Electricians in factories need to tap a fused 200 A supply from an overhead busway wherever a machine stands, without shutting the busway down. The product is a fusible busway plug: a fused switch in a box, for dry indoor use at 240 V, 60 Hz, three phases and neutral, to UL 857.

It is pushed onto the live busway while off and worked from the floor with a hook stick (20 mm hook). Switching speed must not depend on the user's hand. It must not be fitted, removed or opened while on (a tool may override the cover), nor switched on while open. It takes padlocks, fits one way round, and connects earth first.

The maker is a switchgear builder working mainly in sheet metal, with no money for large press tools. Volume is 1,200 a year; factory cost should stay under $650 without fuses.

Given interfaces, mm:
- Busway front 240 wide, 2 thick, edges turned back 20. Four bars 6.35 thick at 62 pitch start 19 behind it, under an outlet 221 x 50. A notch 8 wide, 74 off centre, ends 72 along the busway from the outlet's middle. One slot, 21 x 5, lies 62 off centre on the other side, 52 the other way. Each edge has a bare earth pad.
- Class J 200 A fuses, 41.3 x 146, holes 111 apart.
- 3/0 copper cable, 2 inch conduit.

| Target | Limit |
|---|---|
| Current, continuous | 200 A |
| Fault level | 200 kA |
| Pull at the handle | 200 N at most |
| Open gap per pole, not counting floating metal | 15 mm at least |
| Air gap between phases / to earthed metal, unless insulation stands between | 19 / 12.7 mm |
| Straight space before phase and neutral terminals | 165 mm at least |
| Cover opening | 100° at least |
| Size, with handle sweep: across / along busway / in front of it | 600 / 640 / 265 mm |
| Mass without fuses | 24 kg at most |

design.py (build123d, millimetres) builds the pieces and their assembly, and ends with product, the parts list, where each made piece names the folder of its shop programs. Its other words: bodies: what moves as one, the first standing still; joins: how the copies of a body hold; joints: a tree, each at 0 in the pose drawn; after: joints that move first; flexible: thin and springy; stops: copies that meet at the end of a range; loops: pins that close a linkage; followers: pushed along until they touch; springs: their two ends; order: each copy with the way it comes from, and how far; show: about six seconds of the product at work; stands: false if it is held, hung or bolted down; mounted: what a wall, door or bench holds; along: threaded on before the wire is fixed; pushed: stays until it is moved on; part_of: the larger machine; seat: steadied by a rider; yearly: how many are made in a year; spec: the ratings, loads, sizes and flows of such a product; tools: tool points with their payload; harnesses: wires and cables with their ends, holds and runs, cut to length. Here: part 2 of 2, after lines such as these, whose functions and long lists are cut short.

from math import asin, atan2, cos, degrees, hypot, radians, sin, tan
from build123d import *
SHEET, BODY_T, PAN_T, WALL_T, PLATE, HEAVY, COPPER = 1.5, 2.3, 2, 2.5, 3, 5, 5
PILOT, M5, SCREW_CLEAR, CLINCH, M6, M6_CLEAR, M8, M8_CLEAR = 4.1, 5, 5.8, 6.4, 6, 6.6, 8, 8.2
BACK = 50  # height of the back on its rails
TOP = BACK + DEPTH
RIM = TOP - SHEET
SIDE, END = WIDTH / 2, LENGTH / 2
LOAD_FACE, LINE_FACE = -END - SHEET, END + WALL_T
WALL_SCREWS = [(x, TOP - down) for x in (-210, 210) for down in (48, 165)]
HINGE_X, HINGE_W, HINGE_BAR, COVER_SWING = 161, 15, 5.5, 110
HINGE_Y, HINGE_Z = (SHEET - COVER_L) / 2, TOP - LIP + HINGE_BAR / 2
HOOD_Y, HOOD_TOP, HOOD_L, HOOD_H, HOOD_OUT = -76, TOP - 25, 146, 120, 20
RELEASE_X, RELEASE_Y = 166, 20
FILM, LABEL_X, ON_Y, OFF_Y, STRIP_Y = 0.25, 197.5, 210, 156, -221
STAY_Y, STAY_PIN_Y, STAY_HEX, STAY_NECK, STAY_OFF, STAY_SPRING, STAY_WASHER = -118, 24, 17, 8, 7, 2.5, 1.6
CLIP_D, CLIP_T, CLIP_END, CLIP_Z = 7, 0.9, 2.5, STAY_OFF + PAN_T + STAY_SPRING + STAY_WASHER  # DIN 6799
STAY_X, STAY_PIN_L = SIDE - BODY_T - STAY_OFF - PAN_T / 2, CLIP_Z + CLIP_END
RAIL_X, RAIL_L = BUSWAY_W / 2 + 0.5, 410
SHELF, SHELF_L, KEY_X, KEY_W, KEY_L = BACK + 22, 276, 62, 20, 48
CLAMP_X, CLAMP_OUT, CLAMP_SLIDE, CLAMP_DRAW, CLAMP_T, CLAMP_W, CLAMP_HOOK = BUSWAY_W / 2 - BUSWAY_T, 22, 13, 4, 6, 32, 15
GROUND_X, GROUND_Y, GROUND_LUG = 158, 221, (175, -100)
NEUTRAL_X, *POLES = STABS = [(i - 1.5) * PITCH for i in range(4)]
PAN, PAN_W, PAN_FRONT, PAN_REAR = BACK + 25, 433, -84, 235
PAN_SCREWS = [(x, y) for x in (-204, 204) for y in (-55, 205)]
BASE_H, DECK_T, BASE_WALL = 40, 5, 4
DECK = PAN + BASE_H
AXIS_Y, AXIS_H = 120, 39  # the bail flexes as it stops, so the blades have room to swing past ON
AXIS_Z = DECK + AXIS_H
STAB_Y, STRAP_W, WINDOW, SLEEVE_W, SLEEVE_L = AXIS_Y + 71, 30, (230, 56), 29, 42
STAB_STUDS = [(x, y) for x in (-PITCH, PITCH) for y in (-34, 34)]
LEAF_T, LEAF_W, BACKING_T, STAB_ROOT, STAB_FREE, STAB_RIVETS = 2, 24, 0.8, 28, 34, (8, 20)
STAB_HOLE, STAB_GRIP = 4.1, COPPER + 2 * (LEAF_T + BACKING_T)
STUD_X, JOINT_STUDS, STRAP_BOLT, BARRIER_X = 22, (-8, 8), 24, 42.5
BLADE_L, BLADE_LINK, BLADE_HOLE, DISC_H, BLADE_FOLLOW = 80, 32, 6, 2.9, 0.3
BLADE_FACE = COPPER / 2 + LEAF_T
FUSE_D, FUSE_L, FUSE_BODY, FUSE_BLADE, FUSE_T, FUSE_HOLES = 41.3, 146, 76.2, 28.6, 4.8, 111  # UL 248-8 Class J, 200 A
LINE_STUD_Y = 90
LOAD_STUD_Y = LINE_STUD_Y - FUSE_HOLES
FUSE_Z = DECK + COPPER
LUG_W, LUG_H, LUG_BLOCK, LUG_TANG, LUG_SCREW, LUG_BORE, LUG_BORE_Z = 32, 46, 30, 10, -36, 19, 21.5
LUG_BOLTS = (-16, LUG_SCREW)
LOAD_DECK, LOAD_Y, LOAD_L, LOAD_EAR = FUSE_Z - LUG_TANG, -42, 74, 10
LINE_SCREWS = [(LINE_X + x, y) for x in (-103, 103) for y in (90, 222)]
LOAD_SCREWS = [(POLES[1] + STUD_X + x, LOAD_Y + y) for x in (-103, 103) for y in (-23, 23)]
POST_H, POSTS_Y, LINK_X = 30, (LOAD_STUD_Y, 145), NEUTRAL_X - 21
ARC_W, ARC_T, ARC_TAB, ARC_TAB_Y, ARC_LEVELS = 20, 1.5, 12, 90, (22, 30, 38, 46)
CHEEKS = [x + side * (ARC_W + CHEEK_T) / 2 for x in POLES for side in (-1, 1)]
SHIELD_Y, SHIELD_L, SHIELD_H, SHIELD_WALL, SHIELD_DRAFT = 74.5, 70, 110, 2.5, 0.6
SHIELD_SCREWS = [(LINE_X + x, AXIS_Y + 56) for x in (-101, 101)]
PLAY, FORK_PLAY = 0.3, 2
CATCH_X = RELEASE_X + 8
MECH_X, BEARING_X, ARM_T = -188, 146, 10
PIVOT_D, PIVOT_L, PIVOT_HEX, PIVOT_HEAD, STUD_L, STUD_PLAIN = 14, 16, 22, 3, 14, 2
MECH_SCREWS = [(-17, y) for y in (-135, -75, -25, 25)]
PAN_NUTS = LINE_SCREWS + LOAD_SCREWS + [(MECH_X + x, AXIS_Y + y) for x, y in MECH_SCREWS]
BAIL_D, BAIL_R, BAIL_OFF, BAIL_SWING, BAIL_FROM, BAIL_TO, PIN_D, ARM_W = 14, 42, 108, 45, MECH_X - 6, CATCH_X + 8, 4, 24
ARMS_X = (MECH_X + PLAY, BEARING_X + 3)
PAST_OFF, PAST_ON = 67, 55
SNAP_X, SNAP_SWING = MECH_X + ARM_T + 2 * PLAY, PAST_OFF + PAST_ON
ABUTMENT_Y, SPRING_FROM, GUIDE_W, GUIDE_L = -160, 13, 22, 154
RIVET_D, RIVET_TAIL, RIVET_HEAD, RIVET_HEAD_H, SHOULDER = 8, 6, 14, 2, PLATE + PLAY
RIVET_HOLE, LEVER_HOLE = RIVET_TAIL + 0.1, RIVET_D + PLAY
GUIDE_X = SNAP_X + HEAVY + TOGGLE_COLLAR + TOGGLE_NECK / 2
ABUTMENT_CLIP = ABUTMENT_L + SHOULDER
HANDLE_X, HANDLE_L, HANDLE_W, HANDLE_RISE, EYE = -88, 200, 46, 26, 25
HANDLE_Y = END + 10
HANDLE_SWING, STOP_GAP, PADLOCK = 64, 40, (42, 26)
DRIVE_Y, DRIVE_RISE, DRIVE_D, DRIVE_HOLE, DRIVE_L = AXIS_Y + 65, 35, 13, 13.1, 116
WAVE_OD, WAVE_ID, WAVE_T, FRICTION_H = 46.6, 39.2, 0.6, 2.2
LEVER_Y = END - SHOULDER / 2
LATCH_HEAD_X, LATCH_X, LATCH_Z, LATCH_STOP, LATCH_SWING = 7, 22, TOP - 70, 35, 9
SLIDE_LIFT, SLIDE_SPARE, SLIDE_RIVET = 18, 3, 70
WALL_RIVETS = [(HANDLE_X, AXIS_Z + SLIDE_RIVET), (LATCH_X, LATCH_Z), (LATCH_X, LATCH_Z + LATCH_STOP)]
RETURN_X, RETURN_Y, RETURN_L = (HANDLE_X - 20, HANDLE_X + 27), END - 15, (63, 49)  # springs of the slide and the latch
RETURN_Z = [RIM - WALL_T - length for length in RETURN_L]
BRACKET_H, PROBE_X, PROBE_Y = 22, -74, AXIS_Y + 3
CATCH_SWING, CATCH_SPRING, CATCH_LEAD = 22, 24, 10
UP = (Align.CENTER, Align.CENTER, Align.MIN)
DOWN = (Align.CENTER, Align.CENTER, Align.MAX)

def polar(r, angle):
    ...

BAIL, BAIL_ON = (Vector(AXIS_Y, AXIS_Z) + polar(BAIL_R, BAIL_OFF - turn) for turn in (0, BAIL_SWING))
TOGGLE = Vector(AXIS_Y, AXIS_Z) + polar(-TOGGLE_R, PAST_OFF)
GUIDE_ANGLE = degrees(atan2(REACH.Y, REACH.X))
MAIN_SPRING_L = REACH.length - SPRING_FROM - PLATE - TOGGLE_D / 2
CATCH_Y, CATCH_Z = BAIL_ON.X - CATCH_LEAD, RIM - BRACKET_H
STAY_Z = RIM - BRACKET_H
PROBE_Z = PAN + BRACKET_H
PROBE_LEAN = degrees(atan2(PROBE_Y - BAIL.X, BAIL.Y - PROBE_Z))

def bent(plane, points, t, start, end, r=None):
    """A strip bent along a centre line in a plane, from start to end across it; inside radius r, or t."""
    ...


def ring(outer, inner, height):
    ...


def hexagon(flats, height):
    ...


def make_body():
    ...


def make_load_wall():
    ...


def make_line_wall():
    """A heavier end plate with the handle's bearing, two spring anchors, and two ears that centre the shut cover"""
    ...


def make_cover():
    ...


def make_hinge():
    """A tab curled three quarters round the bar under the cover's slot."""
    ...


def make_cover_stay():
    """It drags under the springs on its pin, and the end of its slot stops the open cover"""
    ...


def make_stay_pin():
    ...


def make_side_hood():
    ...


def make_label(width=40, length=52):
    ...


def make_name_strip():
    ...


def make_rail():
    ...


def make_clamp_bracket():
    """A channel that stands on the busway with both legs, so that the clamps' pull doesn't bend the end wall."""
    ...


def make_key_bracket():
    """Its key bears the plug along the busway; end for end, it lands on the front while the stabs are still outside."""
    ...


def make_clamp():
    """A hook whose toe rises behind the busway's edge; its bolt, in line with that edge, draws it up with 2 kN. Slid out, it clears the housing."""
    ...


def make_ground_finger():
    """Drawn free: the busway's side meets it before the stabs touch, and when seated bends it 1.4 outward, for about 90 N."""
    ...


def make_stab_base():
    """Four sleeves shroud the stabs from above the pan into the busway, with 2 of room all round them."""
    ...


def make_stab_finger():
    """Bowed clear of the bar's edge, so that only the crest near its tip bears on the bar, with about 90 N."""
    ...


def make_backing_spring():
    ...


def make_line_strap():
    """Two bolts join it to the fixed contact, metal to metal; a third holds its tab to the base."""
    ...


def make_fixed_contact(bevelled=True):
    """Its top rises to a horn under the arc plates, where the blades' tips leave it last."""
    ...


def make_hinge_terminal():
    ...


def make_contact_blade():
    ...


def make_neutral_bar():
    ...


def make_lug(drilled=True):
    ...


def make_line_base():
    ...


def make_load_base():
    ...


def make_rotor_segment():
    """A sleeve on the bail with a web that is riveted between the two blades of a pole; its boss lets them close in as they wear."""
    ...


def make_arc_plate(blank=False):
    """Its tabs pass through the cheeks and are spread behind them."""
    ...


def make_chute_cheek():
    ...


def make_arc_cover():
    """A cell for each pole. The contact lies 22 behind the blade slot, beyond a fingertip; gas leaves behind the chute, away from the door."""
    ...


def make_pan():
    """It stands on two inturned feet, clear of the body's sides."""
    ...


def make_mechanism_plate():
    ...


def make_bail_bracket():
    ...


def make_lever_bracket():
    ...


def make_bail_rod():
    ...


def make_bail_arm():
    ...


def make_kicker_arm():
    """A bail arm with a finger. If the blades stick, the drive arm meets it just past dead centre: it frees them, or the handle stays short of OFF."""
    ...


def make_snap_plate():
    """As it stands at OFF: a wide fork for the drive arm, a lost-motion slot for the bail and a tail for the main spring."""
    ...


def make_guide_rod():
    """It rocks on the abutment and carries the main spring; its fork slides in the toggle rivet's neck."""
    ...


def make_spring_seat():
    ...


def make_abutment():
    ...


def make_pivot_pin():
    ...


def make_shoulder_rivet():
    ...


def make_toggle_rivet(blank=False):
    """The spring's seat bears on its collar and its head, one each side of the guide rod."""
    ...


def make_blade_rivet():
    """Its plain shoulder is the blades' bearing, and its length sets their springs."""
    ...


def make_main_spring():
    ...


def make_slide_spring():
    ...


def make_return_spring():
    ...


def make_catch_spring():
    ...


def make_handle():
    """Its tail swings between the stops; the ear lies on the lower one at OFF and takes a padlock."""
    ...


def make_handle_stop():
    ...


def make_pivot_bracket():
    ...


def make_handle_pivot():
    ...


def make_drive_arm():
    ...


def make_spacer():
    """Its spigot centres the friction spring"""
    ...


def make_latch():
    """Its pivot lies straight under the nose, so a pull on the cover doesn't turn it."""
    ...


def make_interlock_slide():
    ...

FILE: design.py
def make_cover_catch():
    """Its toe stays under the bail until the blades are well out of the contacts"""
    toe, tail, shank = BAIL_ON.Y - BAIL_D / 2 - 3 - CATCH_Z, RELEASE_Y - CATCH_Y - 17, CATCH_LEAD + BAIL_D / 2 + 3
    tang = (BRACKET_H - (CATCH_SPRING + 3) * sin(radians(CATCH_SWING))) / cos(radians(CATCH_SWING))
    with BuildPart() as catch:
        with BuildSketch(Plane.YZ):
            Polygon((tail, -12), (shank, -12), (shank, toe), (-3, toe), (-3, toe - 3), (shank, toe - 25), (shank + 14, toe - 25),
                    (shank + 14, 0), (tail, 0), align=None)
            Circle(11)
            with Locations((-40, 0)):
                Rectangle(10, BRACKET_H, align=(Align.CENTER, Align.MIN))  # rests against the cover
            with Locations((CATCH_SPRING, 0)):
                Rectangle(6, tang, align=(Align.CENTER, Align.MIN))  # guides the spring and ends the stroke
            Circle(LEVER_HOLE / 2, mode=Mode.SUBTRACT)
        extrude(amount=PLATE / 2, both=True)
        add(bent(Plane.XZ, [(0, -1), (0, 7), (-17, 7)], PLATE, -tail - 26, -tail))  # pad for the screwdriver
    return catch.part


def make_probe():
    """As it stands at OFF. At ON its toe hooks behind the busway's front, or its foot lands there 48 behind the back"""
    rod, foot = AXIS_Z + BAIL_R - PROBE_Z, 5 - PROBE_Z
    fork = [Vector(x, rod + 12).rotate(Axis.Z, PROBE_LEAN) for x in (14, -14)]
    with BuildPart() as probe:
        with BuildSketch() as outline:
            Polygon((0, foot), (25, foot), (25, -40), (10, 0), *fork, (-10, 0), (-9, -8), (7, -29), (15, -53), (0, -58), align=None)
            fillet(outline.vertices(), 2)
            with Locations(Rot(Z=PROBE_LEAN) * Pos(0, rod + 12)):
                SlotOverall(48, BAIL_D + FORK_PLAY, rotation=90, mode=Mode.SUBTRACT)
            Circle(LEVER_HOLE / 2, mode=Mode.SUBTRACT)
        extrude(amount=PLATE / 2, both=True)
    return probe.part


# ---- Bought parts

def make_fuse():
    with BuildPart() as fuse:
        Cylinder(FUSE_D / 2, FUSE_BODY, rotation=(90, 0, 0))
        Box(FUSE_BLADE, FUSE_L, FUSE_T)
        with GridLocations(0, FUSE_HOLES, 1, 2):
            Hole(7.1 / 2)
    return fuse.part


def make_screw(length, d=M5, head=9.5, high=3.7, point=0.6):
    with BuildPart() as screw:
        Cylinder(head / 2, high, align=UP)
        fillet(screw.edges().sort_by(Axis.Z)[-1], 1.8)
        Cylinder(d / 2, length, align=DOWN)
        chamfer(screw.edges().sort_by(Axis.Z)[0], point)
        with Locations((0, 0, high)), PolarLocations(0, 2, angular_range=180):
            Box(5, 1, 2, align=DOWN, mode=Mode.SUBTRACT)
    return screw.part


def make_clinch_nut():
    with BuildPart() as nut:
        Cylinder(8.7 / 2, 2, align=UP)
        Cylinder(CLINCH / 2, 0.9, align=DOWN)
        Hole(M5 / 2)
    return nut.part


def make_earth_stud():
    with BuildPart() as stud:
        Cylinder(7.5 / 2, 1, align=UP)
        Cylinder(M6 / 2, 12, align=UP)
    return stud.part


def make_bolt(length):
    with BuildPart() as bolt:
        add(hexagon(10, 6.6))
        Cylinder(7.1, 1.1, align=UP)
        Cylinder(M6 / 2, length, align=DOWN)
    return bolt.part


def make_nut(d, flats, height, collar=0):
    with BuildPart() as nut:
        add(hexagon(flats, height))
        Cylinder(0.46 * flats, height + collar, align=UP)
        Hole(d / 2)
    return nut.part


def make_set_screw():
    with BuildPart() as screw:
        Cylinder(8, 25, align=DOWN)
        with BuildSketch():
            RegularPolygon(4, 6, major_radius=False)
        extrude(amount=-9.75, mode=Mode.SUBTRACT)
    return screw.part


def make_clinch_stud():
    with BuildPart() as stud:
        Cylinder(M5 / 2, 15, align=UP)
        chamfer(stud.edges().sort_by(Axis.Z)[-1], 0.6)
    return stud.part


def make_stab_rivet():
    with BuildPart() as rivet:
        with BuildSketch(Plane.XZ):
            with BuildLine():
                RadiusArc((0, 2.4), (3.5, 0), 3.8)
                Polyline((3.5, 0), (2, 0), (2, -STAB_GRIP / 2), (0, -STAB_GRIP / 2), (0, 2.4))
            make_face()
        revolve()
        mirror(about=Plane.XY.offset(-STAB_GRIP / 2))
    return rivet.part


def make_disc_stack(outer, inner, t, discs, height):
    r, bore, h, land = outer / 2, inner / 2, height / discs, 0.3
    section = [(r - land, -h / 2), (r, -h / 2), (r, t - h / 2), (bore + land, h / 2), (bore, h / 2), (bore, h / 2 - t)]
    with BuildPart() as stack:
        with BuildSketch(Plane.XZ):
            for i in range(discs):
                way = (-1) ** i
                Polygon(*[(x, (i + 0.5) * h + way * z) for x, z in section[::way]], align=None)
        revolve()
    return stack.part


def make_friction_spring():
    wave = (FRICTION_H - WAVE_T) / 2
    rims = [Edge.make_spline([Vector(*polar(d / 2, a), wave + wave * cos(radians(3 * a))) for a in range(0, 360, 10)], periodic=True)
            for d in (WAVE_ID, WAVE_OD)]
    with BuildPart() as washer:
        extrude(Face.make_surface_from_curves(*rims), amount=WAVE_T, dir=(0, 0, 1))
    return washer.part


def make_spring_pin():
    with BuildPart() as pin:
        Cylinder(PIN_D / 2, ARM_W, align=DOWN)
        chamfer(pin.edges().filter_by(GeomType.CIRCLE), 0.75, 0.4)
        Hole(PIN_D / 2 - 0.8)
        with Locations((0, -PIN_D / 2)):
            Box(0.48, PIN_D, ARM_W, align=DOWN, mode=Mode.SUBTRACT)
    return pin.part


def make_clip():
    with BuildPart() as clip:
        add(ring(14, CLIP_D, CLIP_T))
        Box(7, 6, CLIP_T, align=(Align.MIN, Align.CENTER, Align.MIN), mode=Mode.SUBTRACT)
    return clip.part


def make_insulator():
    with BuildPart() as post:
        Cylinder(12, POST_H, align=UP)
        with BuildSketch(Plane.XY.offset(9)):
            RegularPolygon(15, 8)
        extrude(amount=12)
        with Locations((0, 0, 0), (0, 0, POST_H)):
            Hole(M6 / 2, 10.5)
    return post.part


def across(x, y, z, angle=0):
    """A place whose z lies along the product's x, turned about it from the product's y toward z."""
    return Pos(x, y, z) * Plane.YZ.location * Rot(Z=angle)


FLIP, HALF_TURN, TO_FRONT, TO_REAR = Rot(X=180), Rot(Z=180), Rot(X=90), Rot(X=-90)
BOTH = (Rot(), HALF_TURN)
WASHER_T = 1.5
CLAMPS = [Pos(0, y, SHELF) * turn * Pos(CLAMP_X, 0) for y in (LOAD_FACE - CLAMP_OUT, LINE_FACE + CLAMP_OUT) for turn in BOTH]
GROUNDS = [Pos(0, GROUND_Y, BACK) * turn * Pos(GROUND_X, 0) for turn in BOTH]
BASE_STUDS = [Pos(x, STAB_Y + y, BACK) for x, y in STAB_STUDS]
LEAVES = [Pos(x, STAB_Y, BACK) * turn * Pos(COPPER / 2, 0) for x in STABS for turn in BOTH]
JOINTS = [Pos(x + STUD_X, STAB_Y + y) for x in POLES for y in JOINT_STUDS]
LINE_STUDS, LOAD_STUDS = ([Pos(x + STUD_X, y) for x in POLES] for y in (LINE_STUD_Y, LOAD_STUD_Y))
TERMINALS = [Pos(x + STUD_X, y, DECK) for y in (AXIS_Y, STAB_Y + STRAP_BOLT) for x in POLES]
NUT_SEATS = ([at * Pos(Z=DECK + 2 * COPPER) for at in JOINTS] + [at * Pos(Z=FUSE_Z + FUSE_T) for at in LINE_STUDS + LOAD_STUDS]
             + [at * Pos(Z=BODY_T) for at in GROUNDS] + [at * Pos(Z=COPPER) for at in TERMINALS])
LUGS = [at * Pos(Z=LOAD_DECK) for at in LOAD_STUDS] + [Pos(LINK_X, LOAD_STUD_Y, PAN + POST_H + COPPER), Pos(*GROUND_LUG, BACK + BODY_T)]
LUG_SEATS = [at * Pos(0, y, -DECK_T) * FLIP for at in LUGS[:3] for y in LUG_BOLTS] + [LUGS[3] * Pos(0, LUG_SCREW, -COPPER) * FLIP]
NEUTRAL_SEAT = LUGS[3] * Pos(Z=LUG_TANG)
END_SEATS = [Pos(x, y, z) * way for y, way in ((LOAD_FACE, TO_FRONT), (LINE_FACE, TO_REAR)) for x, z in WALL_SCREWS]
PAN_SEATS = [Pos(x, y, BACK) * FLIP for x, y in PAN_SCREWS]
STAY_SEATS = [Pos(s * SIDE, STAY_PIN_Y, STAY_Z) * Rot(Y=s * 90) for s in (-1, 1)]
STAY_PINS = [at * Pos(Z=-BODY_T) * FLIP * Rot(Z=90) for at in STAY_SEATS]
STAY_BRACKETS = [Pos(0, STAY_Y, RIM) * turn * Pos(-STAY_X - SHOULDER / 2 - WALL_T, 0) * FLIP for turn in BOTH]
EARTH_STUDS = [Pos(-60, -END, RIM - 40) * TO_REAR, Pos(80, 50 - END, RIM) * FLIP]
DRIVE = Pos(HANDLE_X, DRIVE_Y, AXIS_Z) * Rot(Y=DRIVE_RISE - 90)
BLADE_SEATS = [across(x + BLADE_FACE, AXIS_Y, AXIS_Z, BAIL_SWING) * Pos(r, 0) for x in POLES for r in (0, BLADE_LINK)]
GUIDE = across(GUIDE_X, AXIS_Y + ABUTMENT_Y, AXIS_Z, GUIDE_ANGLE)
SPRING_FOOT, SPRING_HEAD = (GUIDE * Pos(SPRING_FROM + s, 0) * Rot(Y=90) for s in (0, MAIN_SPRING_L))

if __name__ == "__main__":
    screw, short_bolt, bolt, long_bolt, clinch_nut = make_screw(10), make_bolt(12), make_bolt(20), make_bolt(25), make_clinch_nut()
    rivet, lever_bracket, label, pivot_nut = make_shoulder_rivet(), make_lever_bracket(), make_label(), make_nut(M8, 13, 6.8, 2.4)
    assembly = Compound(children=[
        Pos(Z=BACK) * make_body(),  # Body-1
        Pos(0, LOAD_FACE, BACK) * make_load_wall(),  # Load wall-1
        Pos(0, END, BACK) * make_line_wall(),  # Line wall-1
        Pos(Z=TOP) * make_cover(),  # Cover-1
        *[Pos(x, HINGE_Y, HINGE_Z) * make_hinge() for x in (-HINGE_X, HINGE_X)],  # Hinge
        Pos(-SIDE, HOOD_Y, HOOD_TOP) * make_side_hood(),  # Side hood-1
        Pos(LABEL_X, ON_Y, TOP) * label,  # On label-1
        Pos(LABEL_X, OFF_Y, TOP) * label,  # Off label-1
        Pos(0, STRIP_Y, TOP) * make_name_strip(),  # Name strip-1
        *[at * make_screw(8) for at in END_SEATS + PAN_SEATS + STAY_SEATS],  # Wall screw
        *[Pos(x, s * (END - BODY_T), z) * Rot(X=s * 90) * clinch_nut for s in (-1, 1) for x, z in WALL_SCREWS],  # Clinch nut
        *[at * Pos(Z=-BODY_T - PAN_T) * FLIP * clinch_nut for at in PAN_SEATS],  # Clinch nut
        *[Pos(x, y, PAN - PAN_T) * FLIP * clinch_nut for x, y in PAN_NUTS],  # Clinch nut
        *[turn * Pos(RAIL_X, 0, BACK) * make_rail() for turn in BOTH],  # Rail
        Pos(0, LOAD_FACE, SHELF) * HALF_TURN * make_clamp_bracket(),  # Clamp bracket-1
        Pos(0, LINE_FACE, SHELF) * make_key_bracket(),  # Key bracket-1
        *[at * Pos(Z=-PLATE - CLAMP_DRAW) * make_clamp() for at in CLAMPS],  # Clamp
        *[at * bolt for at in CLAMPS],  # Clamp bolt
        *[at * make_ground_finger() for at in GROUNDS],  # Ground finger
        *[at * Pos(Z=-SHEET) * FLIP * short_bolt for at in GROUNDS],  # Ground bolt
        *[LUGS[4] * Pos(0, y, -BODY_T) * FLIP * short_bolt for y in LUG_BOLTS],  # Ground bolt
        Pos(0, STAB_Y, BACK + BODY_T + BASE_WALL) * FLIP * make_stab_base(),  # Stab base-1
        *[at * make_clinch_stud() for at in BASE_STUDS],  # Clinch stud
        *[at * Pos(Z=BODY_T + BASE_WALL) * ring(10, 5.3, 1) for at in BASE_STUDS],  # Base washer
        *[at * Pos(Z=BODY_T + BASE_WALL + 1) * make_nut(M5, 8, 4.7, 1.5) for at in BASE_STUDS],  # Base nut
        Pos(Z=PAN) * make_pan(),  # Pan-1
        Pos(Z=PAN) * make_line_base(),  # Line base-1
        Pos(POLES[1] + STUD_X, LOAD_Y, PAN) * make_load_base(),  # Load base-1
        *[Pos(x, y, PAN + BASE_WALL) * screw for x, y in LINE_SCREWS],  # Screw
        *[Pos(x, y, PAN + LOAD_EAR) * make_screw(16) for x, y in LOAD_SCREWS],  # Long screw
        *[Pos(x, STAB_Y, DECK) * make_line_strap() for x in POLES],  # Line strap
        Pos(NEUTRAL_X, STAB_Y, PAN + POST_H) * make_neutral_bar(),  # Neutral bar-1
        *[at * make_stab_finger() for at in LEAVES],  # Stab finger
        *[at * Pos(LEAF_T, 0) * make_backing_spring() for at in LEAVES],  # Backing spring
        *[across(x + STAB_GRIP / 2, STAB_Y, BACK + z) * make_stab_rivet() for x in STABS for z in STAB_RIVETS],  # Stab rivet
        *[Pos(x, STAB_Y, DECK + COPPER) * make_fixed_contact() for x in POLES],  # Fixed contact
        *[Pos(x, AXIS_Y, DECK) * make_hinge_terminal() for x in POLES],  # Hinge terminal
        *[at * Pos(Z=DECK) * FLIP * bolt for at in JOINTS + LINE_STUDS],  # Stud bolt
        *[at * FLIP * long_bolt for at in LUGS[:3]],  # Lug bolt
        NEUTRAL_SEAT * Pos(Z=WASHER_T) * long_bolt,  # Lug bolt-4
        *[at * Pos(Z=-DECK_T) * FLIP * bolt for at in TERMINALS],  # Terminal bolt
        *[at * Pos(Z=WASHER_T) * make_bolt(16) for at in LUG_SEATS],  # Mounting bolt
        *[at * ring(14, 6.4, WASHER_T) for at in NUT_SEATS + LUG_SEATS + [NEUTRAL_SEAT]],  # Conical washer
        *[at * Pos(Z=WASHER_T) * make_nut(M6, 10, 5.2) for at in NUT_SEATS],  # Nut
        *[at * Pos(0, FUSE_HOLES / 2, FUSE_Z + FUSE_T / 2) * make_fuse() for at in LOAD_STUDS],  # Fuse
        *[at * make_lug() for at in LUGS],  # Lug
        *[at * Pos(0, LUG_SCREW, LUG_H + 2) * make_set_screw() for at in LUGS],  # Lug screw
        *[Pos(LINK_X, y, PAN) * make_insulator() for y in POSTS_Y],  # Insulator
        *[Pos(LINK_X, y, PAN - PAN_T) * FLIP * short_bolt for y in POSTS_Y],  # Short bolt
        Pos(LINK_X, POSTS_Y[1], PAN + POST_H + COPPER) * short_bolt,  # Short bolt-3
        *[across(x + s * (COPPER + LEAF_T) / 2, AXIS_Y, AXIS_Z, BAIL_SWING) * make_contact_blade() for x in POLES for s in (-1, 1)],  # Contact blade
        *[at * Pos(Z=DISC_H) * FLIP * make_blade_rivet() for at in BLADE_SEATS],  # Blade rivet
        *[at * make_disc_stack(12.5, 6.2, 0.35, 5, DISC_H) for at in BLADE_SEATS],  # Disc spring
        *[at * Pos(Z=DISC_H) * ring(12, 4.3, 1) for at in BLADE_SEATS],  # Rivet washer
        *[across(x, BAIL.X, BAIL.Y, BAIL_SWING) * make_rotor_segment() for x in POLES],  # Rotor segment
        *[across(x, AXIS_Y, DECK) * make_chute_cheek() for x in CHEEKS],  # Chute cheek
        *[Pos(x, AXIS_Y + ARC_TAB_Y, AXIS_Z + z) * make_arc_plate() for x in POLES for z in ARC_LEVELS],  # Arc plate
        Pos(Z=DECK) * make_arc_cover(),  # Arc cover-1
        *[Pos(x, y, DECK + SHIELD_WALL) * make_screw(13, 4.8, 9.1, 4, 1.9) for x, y in SHIELD_SCREWS],  # Tapping screw
        Pos(MECH_X, AXIS_Y, AXIS_Z) * make_mechanism_plate(),  # Mechanism plate-1
        *[Pos(MECH_X + x, AXIS_Y + y, PAN + PLATE) * screw for x, y in MECH_SCREWS],  # Screw
        Pos(BEARING_X - PLATE, AXIS_Y, PAN) * make_bail_bracket(),  # Bail bracket-1
        across(BAIL_FROM, BAIL.X, BAIL.Y, BAIL_OFF) * make_bail_rod(),  # Bail rod-1
        across(ARMS_X[0], AXIS_Y, AXIS_Z, BAIL_OFF) * make_kicker_arm(),  # Kicker arm-1
        across(ARMS_X[1], AXIS_Y, AXIS_Z, BAIL_OFF) * make_bail_arm(),  # Bail arm-1
        *[across(x + ARM_T / 2, BAIL.X, BAIL.Y, BAIL_OFF) * TO_FRONT * Pos(Z=ARM_W / 2) * make_spring_pin() for x in ARMS_X],  # Spring pin
        *[across(x, AXIS_Y, AXIS_Z) * make_pivot_pin() for x in (MECH_X, BEARING_X)],  # Pivot pin
        *[across(x - PLATE, AXIS_Y, AXIS_Z) * FLIP * pivot_nut for x in (MECH_X, BEARING_X)],  # Pivot nut
        across(MECH_X, AXIS_Y + ABUTMENT_Y, AXIS_Z) * make_abutment(),  # Abutment-1
        across(MECH_X - PLATE, AXIS_Y + ABUTMENT_Y, AXIS_Z) * FLIP * pivot_nut,  # Pivot nut-3
        across(SNAP_X, AXIS_Y, AXIS_Z) * make_snap_plate(),  # Snap plate-1
        across(SNAP_X + HEAVY, TOGGLE.X, TOGGLE.Y) * make_toggle_rivet(),  # Toggle rivet-1
        GUIDE * make_guide_rod(),  # Guide rod-1
        SPRING_FOOT * make_main_spring(),  # Main spring-1
        SPRING_HEAD * make_spring_seat(),  # Spring seat-1
        Pos(HANDLE_X, HANDLE_Y, AXIS_Z) * make_handle(),  # Handle-1
        Pos(HANDLE_X + PADLOCK[0], LINE_FACE, AXIS_Z) * make_handle_stop(),  # Handle stop-1
        Pos(HANDLE_X, END, AXIS_Z) * make_pivot_bracket(),  # Pivot bracket-1
        Pos(HANDLE_X, DRIVE_Y, AXIS_Z) * TO_REAR * make_handle_pivot(),  # Handle pivot-1
        DRIVE * make_drive_arm(),  # Drive arm-1
        DRIVE * Rot(Y=90) * Pos(Z=ARM_W / 2) * make_spring_pin(),  # Spring pin-3
        Pos(HANDLE_X, LINE_FACE, AXIS_Z) * TO_REAR * make_spacer(),  # Spacer-1
        Pos(HANDLE_X, HANDLE_Y - FRICTION_H, AXIS_Z) * TO_REAR * make_friction_spring(),  # Friction spring-1
        Pos(HANDLE_X, HANDLE_Y + HEAVY, AXIS_Z) * TO_REAR * ring(25, 6.4, WASHER_T),  # Handle washer-1
        Pos(HANDLE_X, HANDLE_Y + HEAVY + WASHER_T, AXIS_Z) * TO_REAR * short_bolt,  # Handle bolt-1
        Pos(HANDLE_X, LEVER_Y, AXIS_Z) * make_interlock_slide(),  # Interlock slide-1
        Pos(LATCH_X, LEVER_Y, LATCH_Z) * make_latch(),  # Latch-1
        Pos(RETURN_X[0], RETURN_Y, RETURN_Z[0]) * make_slide_spring(),  # Slide spring-1
        Pos(RETURN_X[1], RETURN_Y, RETURN_Z[1]) * make_return_spring(),  # Return spring-1
        *[Pos(x, END, z) * TO_FRONT * rivet for x, z in WALL_RIVETS],  # Shoulder rivet
        Pos(PROBE_X - SHOULDER / 2, PROBE_Y, PAN) * HALF_TURN * lever_bracket,  # Lever bracket-1
        across(PROBE_X, PROBE_Y, PROBE_Z) * make_probe(),  # Probe-1
        across(PROBE_X - SHOULDER / 2, PROBE_Y, PROBE_Z) * rivet,  # Shoulder rivet-4
        Pos(CATCH_X + SHOULDER / 2, CATCH_Y, RIM) * FLIP * lever_bracket,  # Lever bracket-2
        Pos(CATCH_X, CATCH_Y, CATCH_Z) * make_cover_catch(),  # Cover catch-1
        across(CATCH_X + SHOULDER / 2, CATCH_Y, CATCH_Z) * FLIP * rivet,  # Shoulder rivet-5
        Pos(CATCH_X, CATCH_Y + CATCH_SPRING, CATCH_Z) * make_catch_spring(),  # Catch spring-1
        *[at * lever_bracket for at in STAY_BRACKETS],  # Lever bracket
        *[at * Pos(WALL_T, 0, BRACKET_H) * Rot(Y=90) * rivet for at in STAY_BRACKETS],  # Shoulder rivet
        *[across(x, STAY_Y, STAY_Z) * make_cover_stay() for x in (-STAY_X, STAY_X)],  # Cover stay
        *[at * make_stay_pin() for at in STAY_PINS],  # Stay pin
        *[at * Pos(Z=STAY_OFF + PAN_T) * make_disc_stack(16, 8.2, 0.4, 4, STAY_SPRING) for at in STAY_PINS],  # Stay spring
        *[at * Pos(Z=CLIP_Z - STAY_WASHER) * ring(16, 8.4, STAY_WASHER) for at in STAY_PINS],  # Stay washer
        *[at * Pos(Z=CLIP_Z) * make_clip() for at in STAY_PINS],  # Clip
        across(MECH_X + ABUTMENT_CLIP, AXIS_Y + ABUTMENT_Y, AXIS_Z) * make_clip(),  # Clip-3
        *[at * make_earth_stud() for at in EARTH_STUDS],  # Earth stud
        *[at * Pos(Z=2) * make_nut(M6, 10, 5.2, 1.8) for at in EARTH_STUDS],  # Lock nut
    ])


def copies(name, first, last=None):
    """copies("Nut", 3) is Nut-1 to Nut-3; copies("Nut", 4, 6) is Nut-4 to Nut-6."""
    return [f"{name}-{i}" for i in (range(first, last + 1) if last else range(1, first + 1))]


def made(material, finish, *names, **more):
    return {name: {"folder": name.lower().replace(" ", "_"), "material": material, "finish": finish, **more} for name in names}


def thread(male, d, pitch, start, end):
    return {"male": male, "d": d, "pitch": pitch, "from": [0, 0, start], "to": [0, 0, end]}


def flange_bolts(length, *names, lock=""):
    return {name: {"bought": f"hex flange bolt M6 x {length}, fully threaded, class 8.8, zinc plated, DIN 6921{lock}",
                   "material": "steel, class 8.8", "finish": "zinc steel", "threads": [thread(True, M6, 1, 0, -length)]} for name in names}


def put(names, way=None, travel=40, **more):
    return {"put": [names] if isinstance(names, str) else names, **({"from": list(way), "travel": travel} if way else {}), **more}


def group(name, *steps):
    return {"group": name, "steps": list(steps)}


def stab_steps(i, bar):
    """Two fingers and their backing springs are riveted to the end of a bar."""
    right, left = 2 * i + 1, 2 * i + 2
    return [put(bar), put(f"Stab finger-{right}", RIGHT), put(f"Backing spring-{right}", RIGHT), put(f"Stab finger-{left}", LEFT),
            put(f"Backing spring-{left}", LEFT), put(copies("Stab rivet", right, left), RIGHT)]


def pole_steps(i):
    """Two blades are riveted to their terminal and rotor segment on the bench."""
    first, second = 2 * i - 1, 2 * i
    return [put(f"Hinge terminal-{i}"), put(f"Contact blade-{first}", LEFT), put(copies("Blade rivet", first, second), LEFT),
            put(f"Rotor segment-{i}", RIGHT), put(f"Contact blade-{second}", RIGHT),
            put(copies("Disc spring", first, second), RIGHT), put(copies("Rivet washer", first, second), RIGHT)]


def stay_steps(i, inward):
    return [put(f"Stay pin-{i}"), *[put(f"{name}-{i}", inward) for name in ("Cover stay", "Stay spring", "Stay washer")], put(f"Clip-{i}", REAR)]


def hinge(name, on, at, axis, end=None, **more):
    return {"name": name, "type": "hinge", "on": on, "moves": name, "at": list(at), "axis": axis, **({"range": [0, end]} if end else {}), **more}


ABOVE, BELOW, LEFT, RIGHT, FRONT, REAR = (0, 0, 1), (0, 0, -1), (-1, 0, 0), (1, 0, 0), (0, -1, 0), (0, 1, 0)
ALONG_GUIDE = (0, *polar(1, GUIDE_ANGLE))
STAYS = [("left stay", -STAY_X), ("right stay", STAY_X)]
GREY = "#9aa09f paint"

product = {
    "name": "Fusible busway plug, 200 A",
    "yearly": 1200,
    "pieces": {
        **made("aluminium 5052-H32", GREY, "Body", "Side hood", "Rail"),
        **made("steel DC01", GREY, "Load wall", "Line wall", "Cover", "Clamp bracket", "Key bracket", "Pan", "Bail bracket", "Lever bracket"),
        **made("structural steel S355", GREY, "Hinge", "Handle stop", "Pivot bracket"),
        **made("mild steel S235", "zinc steel", "Clamp", "Bail arm", "Kicker arm", "Guide rod", "Spring seat", "Latch", "Cover catch",
               "Cover stay", "Probe"),
        **made("structural steel S355", "zinc steel", "Snap plate", "Mechanism plate", "Interlock slide"),
        **made("mild steel S235", "#46342c paint", "Handle"),
        **made("steel C45", "zinc steel", "Bail rod", "Drive arm"),
        **made("free-cutting steel 11SMnPb30", "zinc steel", "Handle pivot", "Spacer", "Stay pin"),
        **made("free-cutting steel 11SMnPb30", "zinc steel", "Abutment", "Pivot pin", threads=[thread(True, M8, 1.25, -STUD_PLAIN, -STUD_L)]),
        **made("cold-heading steel C10C", "zinc steel", "Shoulder rivet", "Toggle rivet", "Blade rivet", set=True),
        **made("steel DC01", "nickel", "Arc plate", set=True),
        **made("spring steel", "blackened steel", "Main spring", "Slide spring", "Return spring", "Catch spring"),
        **made("stainless spring steel 301", "stainless steel", "Backing spring", flexible=True),
        **made("copper ETP", "silver", "Line strap", "Neutral bar", "Fixed contact", "Hinge terminal", "Contact blade"),
        **made("copper CuCr1Zr", "silver", "Stab finger", "Ground finger"),
        **made("aluminium 6101-T6", "tin", "Lug"),
        **made("BMC", "#7a2a22 plastic", "Stab base", "Line base", "Load base"),
        **made("PBT-GF30 V0", "black plastic", "Rotor segment", "Arc cover"),
        **made("GPO-3 laminate", "#a5382c plastic", "Chute cheek"),
        **made("polyester film", "#dc3545 plastic", "On label", folder="label"),
        **made("polyester film", "#2b2829 plastic", "Off label", folder="label"),
        **made("polyester film", "#443e44 plastic", "Name strip"),
        "Fuse": {"bought": "Class J fuse 200 A 600 V, 200 kA, 16 W, UL 248-8", "material": "melamine and copper", "finish": "#e4dcc4 plastic", "grams": 380},
        "Insulator": {"bought": "busbar insulator 30 high M6", "material": "BMC with brass inserts", "finish": "red plastic", "grams": 33.4,
                      "threads": [thread(False, M6, 1, POST_H, POST_H - 10.5), thread(False, M6, 1, 0, 10.5)]},
        "Wall screw": {"bought": "pan head earthing screw M5 x 8, serrated under the head, zinc plated", "material": "steel, class 8.8",
                       "finish": "zinc steel", "threads": [thread(True, M5, 0.8, 0, -8)]},
        "Screw": {"bought": "ISO7045 M5x10"},  # with a locking patch
        "Long screw": {"bought": "ISO7045 M5x16"},  # with a locking patch
        "Tapping screw": {"bought": "TAPPING 4.8x13"},
        "Clinch nut": {"bought": "CLINCH M5"},
        "Clinch stud": {"bought": "STUD M5x15"},
        "Earth stud": {"bought": "weld stud M6 x 12, ISO 13918 PT, steel 4.8, copper plated", "material": "mild steel S235",
                       "finish": "copper plated steel", "threads": [thread(True, M6, 1, 2, 12)]},
        **flange_bolts(12, "Short bolt", "Handle bolt", lock=", with locking patch"),
        **flange_bolts(12, "Ground bolt", lock=", serrated"),
        **flange_bolts(16, "Mounting bolt"),
        **flange_bolts(20, "Clamp bolt", lock=", with locking patch"),
        **flange_bolts(20, "Stud bolt", "Terminal bolt"),
        **flange_bolts(25, "Lug bolt"),
        "Nut": {"bought": "ISO4032 M6"},
        "Base nut": {"bought": "ISO7040 M5"},
        "Lock nut": {"bought": "ISO7040 M6"},
        "Pivot nut": {"bought": "ISO7040 M8"},
        "Base washer": {"bought": "ISO7089 M5"},
        "Stay washer": {"bought": "ISO7089 M8"},
        "Lug screw": {"bought": "ISO4026 M16x25"},
        "Stab rivet": {"bought": f"RIVET 4x{STAB_GRIP:g}"},
        "Clip": {"bought": "DIN6799 7"},
        # Conical washers are drawn pressed flat
        "Conical washer": {"bought": "conical spring washer DIN 6796 M6, 6.4 x 14 x 1.5", "material": "spring steel", "finish": "zinc steel"},
        **{name: {"bought": sold_as, "material": "spring steel", "finish": "blackened steel", "flexible": True} for name, sold_as in {
            "Disc spring": "disc spring stack, 5 in series of DIN 2093 C 12.5, free height 4, 130 N as fitted",
            "Stay spring": "disc spring stack, 4 in series of DIN 2093 C 16, free height 3.6, 135 N as fitted",
            "Friction spring": "wave spring washer for bearing 6204, 46.6 x 39.2 x 0.6, 90 N"}.items()},
        "Rivet washer": {"bought": "large or penny washer ISO7093 M4, 12 x 1, zinc steel", "material": "steel", "finish": "zinc steel"},
        "Handle washer": {"bought": "large or penny washer M6, 25 x 1.5, zinc steel", "material": "steel", "finish": "zinc steel"},
        "Spring pin": {"bought": "slotted spring pin ISO 8752 4 x 24, heavy duty, 11.24 kN", "material": "spring steel", "finish": "blackened steel"},
    },
    "bodies": {
        "frame": ["Body-1"],  # the clamps are drawn up by their bolts and the lug screws turn, but both are set once and stand here as fixed
        "cover": ["Cover-1", "On label-1", "Off label-1", "Name strip-1", *copies("Lever bracket", 2, 4), *copies("Shoulder rivet", 5, 7),
                  "Catch spring-1", "Earth stud-2", "Lock nut-2"],
        "left stay": ["Cover stay-1"],
        "right stay": ["Cover stay-2"],
        "catch": ["Cover catch-1"],
        "latch": ["Latch-1"],
        "slide": ["Interlock slide-1"],
        "handle": ["Handle-1", "Handle pivot-1", "Drive arm-1", "Spring pin-3", "Handle washer-1", "Handle bolt-1"],
        "snap": ["Snap plate-1", "Toggle rivet-1"],
        "guide": ["Guide rod-1"],
        "seat": ["Spring seat-1"],
        "rotor": ["Bail rod-1", "Kicker arm-1", "Bail arm-1", *copies("Spring pin", 2), *copies("Rotor segment", 3), *copies("Contact blade", 6),
                  *copies("Blade rivet", 6), *copies("Disc spring", 6), *copies("Rivet washer", 6)],
        "probe": ["Probe-1"],
    },
    "joins": [
        *[[a, b, "weld"] for b, others in {  # spot welds, but TIG on the aluminium body
            "Body-1": ["Rail-1", "Rail-2", "Side hood-1"], "Line wall-1": ["Key bracket-1", "Handle stop-1", "Pivot bracket-1"],
            "Load wall-1": ["Clamp bracket-1", "Hinge-1", "Hinge-2"], "Pan-1": ["Bail bracket-1", "Lever bracket-1"],
            "Cover-1": copies("Lever bracket", 2, 4)}.items() for a in others],
        ["Earth stud-1", "Load wall-1", "weld"], ["Earth stud-2", "Cover-1", "weld"],  # stud welds
        *[[a, b, "stake"] for a, b in zip(copies("Shoulder rivet", 7), 3 * ["Line wall-1"] + copies("Lever bracket", 4))],
        *[[a, b, "stake"] for a, b in zip(copies("Blade rivet", 6), copies("Rivet washer", 6))],
        ["Toggle rivet-1", "Snap plate-1", "stake"],
        *[[plate, f"Chute cheek-{i // 4 * 2 + side}", "stake"] for i, plate in enumerate(copies("Arc plate", 12)) for side in (1, 2)],
        *[[a, b, "press"] for a, b in zip(copies("Clinch stud", 4) + copies("Clinch nut", 24), 12 * ["Body-1"] + 16 * ["Pan-1"])],
        *[[f"Spring pin-{i}", other, "press"] for i, arm in ((1, "Kicker arm-1"), (2, "Bail arm-1")) for other in (arm, "Bail rod-1")],
        *[["Spring pin-3", other, "press"] for other in ("Handle pivot-1", "Drive arm-1")],
        *[[name, "Cover-1", "glue"] for name in ("On label-1", "Off label-1", "Name strip-1")],
    ],
    "joints": [  # pivots, fork and contacts are greased
        # The main spring holds ON and OFF past centre; friction only steadies the handle in the fork's play at ON
        hinge("handle", "frame", (HANDLE_X, END, AXIS_Z), FRONT, HANDLE_SWING, holds_by=["Friction spring-1", "Handle-1"]),
        hinge("snap", "frame", (SNAP_X, AXIS_Y, AXIS_Z), LEFT, SNAP_SWING),
        hinge("rotor", "frame", (MECH_X, AXIS_Y, AXIS_Z), LEFT, BAIL_SWING),
        hinge("guide", "frame", GUIDE.position, RIGHT, range=[-1, 37]),
        {"name": "seat", "type": "slide", "on": "guide", "moves": "seat", "at": SPRING_HEAD.position, "axis": ALONG_GUIDE, "range": [-39, 0]},
        hinge("probe", "frame", (PROBE_X, PROBE_Y, PROBE_Z), LEFT, range=[-1, 1 + 2 * PROBE_LEAN]),
        hinge("latch", "frame", (LATCH_X, LEVER_Y, LATCH_Z), FRONT, LATCH_SWING),
        # At ON the cover also needs its catch released, and in shutting it cams the latch aside by itself
        hinge("cover", "frame", (0, HINGE_Y, HINGE_Z), RIGHT, COVER_SWING, after={"latch": LATCH_SWING}, holds_by=["Stay spring-1", "Cover stay-1"]),
        *[hinge(name, "cover", (x, STAY_Y, STAY_Z), LEFT, range=[-1, 135]) for name, x in STAYS],
        hinge("catch", "cover", (CATCH_X, CATCH_Y, CATCH_Z), RIGHT, CATCH_SWING),
        {"name": "slide", "type": "slide", "on": "frame", "moves": "slide", "at": [HANDLE_X, LEVER_Y, AXIS_Z], "axis": ABOVE, "range": [0, SLIDE_LIFT]},
    ],
    "stops": [{"joint": joint, "at": at, "between": pair} for joint, ends, pair in [
        ("handle", (0, HANDLE_SWING), ["Handle-1", "Handle stop-1"]), ("rotor", (0, BAIL_SWING), ["Bail rod-1", "Mechanism plate-1"]),
        ("latch", (0, LATCH_SWING), ["Latch-1", "Shoulder rivet-3"]), ("slide", (0, SLIDE_LIFT), ["Interlock slide-1", "Shoulder rivet-1"]),
        ("catch", (0, CATCH_SWING), ["Cover catch-1", "Cover-1"]), ("cover", (0,), ["Cover-1", "Body-1"]),
        ("cover", (COVER_SWING,), ["Cover stay-1", "Stay pin-1"]), ("cover", (COVER_SWING,), ["Cover stay-2", "Stay pin-2"])] for at in ends],
    "loops": [{"between": [name, "frame"], "type": "slot", "at": [x, STAY_PIN_Y, STAY_Z], "axis": RIGHT, "along": REAR} for name, x in STAYS],
    "followers": [
        {"joint": "snap", "between": ["Snap plate-1", "Drive arm-1"], "pushed": True},
        {"joint": "rotor", "between": ["Bail rod-1", "Snap plate-1"], "pushed": True},
        {"joint": "probe", "between": ["Probe-1", "Bail rod-1"], "pushed": True},
        {"joint": "guide", "between": ["Guide rod-1", "Toggle rivet-1"], "pushed": True},
        {"joint": "seat", "between": ["Spring seat-1", "Toggle rivet-1"], "toward": 1},
        {"joint": "slide", "between": ["Interlock slide-1", "Cover-1", "Handle pivot-1"], "toward": 1},
    ],
    "springs": [
        {"copy": "Main spring-1", "from": ["guide", SPRING_FOOT.position], "to": ["seat", SPRING_HEAD.position]},
        *[{"copy": copy, "from": [body, [x, RETURN_Y, z]], "to": ["frame", [x, RETURN_Y, RIM - WALL_T]]}
          for copy, body, x, z in zip(("Slide spring-1", "Return spring-1"), ("slide", "latch"), RETURN_X, RETURN_Z)],
        {"copy": "Catch spring-1", "from": ["catch", [CATCH_X, CATCH_Y + CATCH_SPRING, CATCH_Z]], "to": ["cover", [CATCH_X, CATCH_Y + CATCH_SPRING, RIM]]},
    ],
    "harnesses": [{
        "name": "Cover earth lead", "after": "Earth stud-1",
        "ends": {end: {"on": stud, "by": "ring M6", "at": (at * Pos(Z=1)).position, "out": out, "row": at.z_axis.direction}
                 for end, stud, at, out in zip(("wall", "cover"), copies("Earth stud", 2), EARTH_STUDS, (RIGHT, LEFT))},
        "runs": [{"via": ["wall", 180, "cover"], "cover": "green sleeve"}],
        "wires": [["PE", "wall.1", "cover.1", "6 mm2 flex green-yellow"]],
    }],
    # Each weldment is coated before its other pieces go on, the stay pins are screwed on with the cover open,
    # and the fuses are fitted on site
    "order": [
        put("Body-1"), put(copies("Rail", 2), BELOW), put("Side hood-1", LEFT),
        put(copies("Clinch nut", 4), path=[(0, 12, 0), (0, 0, 200)]), put(copies("Clinch nut", 5, 8), path=[(0, -12, 0), (0, 0, 200)]),
        put(copies("Clinch stud", 4), BELOW),
        put("Stab base-1", ABOVE, 240), put(copies("Base washer", 4), ABOVE, 240), put(copies("Base nut", 4), ABOVE, 240),
        put(copies("Ground finger", 2), BELOW, 60), put("Lug-5", ABOVE, 240), put(copies("Ground bolt", 4), BELOW, 70),
        put(copies("Conical washer", 13, 14), ABOVE, 240), put(copies("Nut", 13, 14), ABOVE, 240),
        *[group(f"stab {i}", *stab_steps(i, f"Line strap-{i}")) for i in (1, 2, 3)],
        *[group(f"pole {i}", *pole_steps(i)) for i in (1, 2, 3)],
        group("neutral", *stab_steps(0, "Neutral bar-1"), put("Lug-4", ABOVE), put("Conical washer-27", BELOW), put("Mounting bolt-7", BELOW)),
        *[group(f"chute {i}", put(f"Chute cheek-{2 * i - 1}"), put(copies("Arc plate", 4 * i - 3, 4 * i), RIGHT), put(f"Chute cheek-{2 * i}", RIGHT))
          for i in (1, 2, 3)],
        group("switch", put("Line base-1"), put(copies("Stud bolt", 9), ABOVE),
              *[put(f"@stab {i}", ABOVE, 150) for i in (1, 2, 3)], put(copies("Fixed contact", 3), ABOVE, 100),
              *[put(f"@pole {i}", ABOVE, 150) for i in (1, 2, 3)], put(copies("Terminal bolt", 6), BELOW, 150),
              put(copies("Conical washer", 6) + copies("Conical washer", 18, 20), ABOVE, 100), put(copies("Nut", 6) + copies("Nut", 18, 20), ABOVE, 100),
              *[put(copies(name, 15, 17), path=[(0, 0, 20), (0, 20, 80)]) for name in ("Conical washer", "Nut")]),
        group("load end", put("Load base-1"), put(copies("Lug bolt", 3), ABOVE, 60), put(copies("Lug", 3), ABOVE, 60),
              put(copies("Conical washer", 21, 26), BELOW, 80), put(copies("Mounting bolt", 6), BELOW, 80)),
        group("strut", put("Guide rod-1"), put("Main spring-1", ALONG_GUIDE, 160), put("Spring seat-1", ALONG_GUIDE)),
        group("toggle", put("Snap plate-1"), put("Toggle rivet-1", RIGHT), put("@strut", (0, *polar(-1, GUIDE_ANGLE)))),
        group("mechanism", put("Mechanism plate-1"), put(["Kicker arm-1", "Abutment-1"], RIGHT), put("@toggle", RIGHT), put("Clip-3", FRONT),
              put("Pivot pin-1", RIGHT, 60), put(["Pivot nut-1", "Pivot nut-3"], LEFT)),

        group("interior", put("Pan-1"), put(["Bail bracket-1", "Lever bracket-1"], ABOVE),
              *[put(copies("Clinch nut", *span), path=[(0, 0, z), (x, 0, 0), (0, 0, -30)])
                for span, z, x in (((9, 10), 4, 20), ((11, 12), 4, -20), ((21, 24), -4, 20))],
              put(copies("Clinch nut", 13, 20), BELOW), put("Probe-1", ABOVE, 100), put("Shoulder rivet-4", RIGHT),
              put("@switch", ABOVE, 220), put("@load end", ABOVE, 150), put(copies("Screw", 4) + copies("Long screw", 4), ABOVE, 160),
              put(copies("Insulator", 2), ABOVE, 150), put(copies("Short bolt", 2), BELOW), put("@neutral", ABOVE, 220),
              put("Conical washer-28", ABOVE, 150), put(["Short bolt-3", "Lug bolt-4"], ABOVE, 150),
              put("Bail arm-1", RIGHT, 90), put("Pivot pin-2", RIGHT, 90), put("Pivot nut-2", path=[(-12, 0, 0), (0, -50, 0), (0, 0, 90)]),
              put("@mechanism", ABOVE, 180), put(copies("Screw", 5, 8), ABOVE, 180),
              put("Bail rod-1", RIGHT, 420), put(copies("Spring pin", 2), (0, *polar(1, BAIL_OFF + 90))),
              *[put(f"@chute {i}", ABOVE, 110) for i in (1, 2, 3)], put("Arc cover-1", ABOVE, 130), put(copies("Tapping screw", 2), ABOVE, 130)),
        put("@interior", ABOVE, 270), put(copies("Wall screw", 9, 12), BELOW, 60),
        put(copies("Fuse", 3), path=[(0, 0, 42), (0, -20, 0), (0, 0, 120)]),
        put(copies("Conical washer", 7, 12), ABOVE, 160), put(copies("Nut", 7, 12), ABOVE, 160),
        put(copies("Lug screw", 5), ABOVE, 200),
        group("crank", put("Handle pivot-1"), put("Drive arm-1", DRIVE.z_axis.direction), put("Spring pin-3", DRIVE.x_axis.direction)),
        group("line end", put("Line wall-1"), put("Pivot bracket-1", FRONT), put(["Key bracket-1", "Handle stop-1"], REAR),
              put("Interlock slide-1", path=[(0, -26, 0), (0, 0, 150)]), put("Latch-1", FRONT), put(copies("Shoulder rivet", 3), FRONT),
              put(["Slide spring-1", "Return spring-1"], FRONT), put("@crank", FRONT, 90)),
        put("@line end", path=[(0, 16, 16), (0, 90, 0)]), put(copies("Wall screw", 5, 8), REAR), put("Spacer-1", REAR),
        put("Friction spring-1", REAR), put("Handle-1", REAR, 50), put("Handle washer-1", REAR), put("Handle bolt-1", REAR),
        group("stay 1", *stay_steps(1, RIGHT)), group("stay 2", *stay_steps(2, LEFT)),
        group("door", put("Cover-1"), put(copies("Lever bracket", 2, 4) + ["Earth stud-2"], BELOW),
              put(copies("Hinge", 2), path=[(0, SHEET / 2 + 0.1, 0), (0, 0, -50)], turn={"at": [0, HINGE_Y, HINGE_Z], "axis": LEFT, "angle": 180}),
              put("Load wall-1", BELOW), put("Clamp bracket-1", FRONT), put("Earth stud-1", REAR), put("Lock nut-1", REAR), put("Lock nut-2", BELOW),
              put("Catch spring-1", BELOW), put("Cover catch-1", BELOW), put("@stay 1", BELOW), put("@stay 2", BELOW),
              put(["Shoulder rivet-5", "Shoulder rivet-7"], LEFT), put("Shoulder rivet-6", RIGHT)),
        put("@door", ABOVE, 250, aside={"Latch-1": [-10, 0, 0]}), put(copies("Wall screw", 4), FRONT),
        put("Wall screw-13", LEFT), put("Wall screw-14", RIGHT),
        put(copies("Clamp", 4), BELOW, 80), put(copies("Clamp bolt", 4), ABOVE, 220), put(["On label-1", "Off label-1", "Name strip-1"], ABOVE),
    ],
    "show": [
        {"move": {"handle": HANDLE_SWING}, "seconds": 0.9}, {"move": {"snap": SNAP_SWING}, "seconds": 0.3},
        {"move": {"latch": LATCH_SWING, "catch": CATCH_SWING}, "seconds": 0.4}, {"move": {"cover": COVER_SWING}, "seconds": 1.3},
        {"move": {"handle": 8, "catch": 0}, "seconds": 1.2}, {"move": {"snap": 12}, "seconds": 0.2}, {"move": {"handle": 0, "snap": 0}, "seconds": 0.2},
        {"move": {"cover": 0}, "seconds": 1.3}, {"move": {"latch": 0}, "seconds": 0.3},
    ],
    "stands": False,
    "mounted": copies("Clamp", 4),
    "part_of": "plug-in busway",
    "spec": {  # IP20 holds on the busway; grams is with fuses
        "volts": 240, "amps": 200, "hz": 60, "ka": 200, "watts_lost": 70, "cooling": "AN", "ip": "IP20", "grams": 23400,
        "mates": [["Fuse-1", "Class J 200 A"], ["Stud bolt-7", "stud M6"], ["Lug bolt-1", "stud M6"], ["Stab finger-3", "busway bar 6.35"],
                  ["Rail-1", "busway housing 240"], ["Ground finger-1", "busway earth pad"], ["Key bracket-1", "busway key slot"]],
        "swap": {"pull": ABOVE, "grip": "Body-1", "release": "handle at OFF, then four clamp bolts", "live": False, "tools": True},
        "work": [{"drive": "handle", "by": "arm", "out": "snap", "travel": PAST_OFF},
                 {"drive": "snap", "by": "spring", "out": "rotor", "travel": BAIL_SWING, "newtons": 7000}],
        "loads": [{"joint": "handle", "newtons": 200}, {"joint": "cover", "newtons": 60}],
    },
}
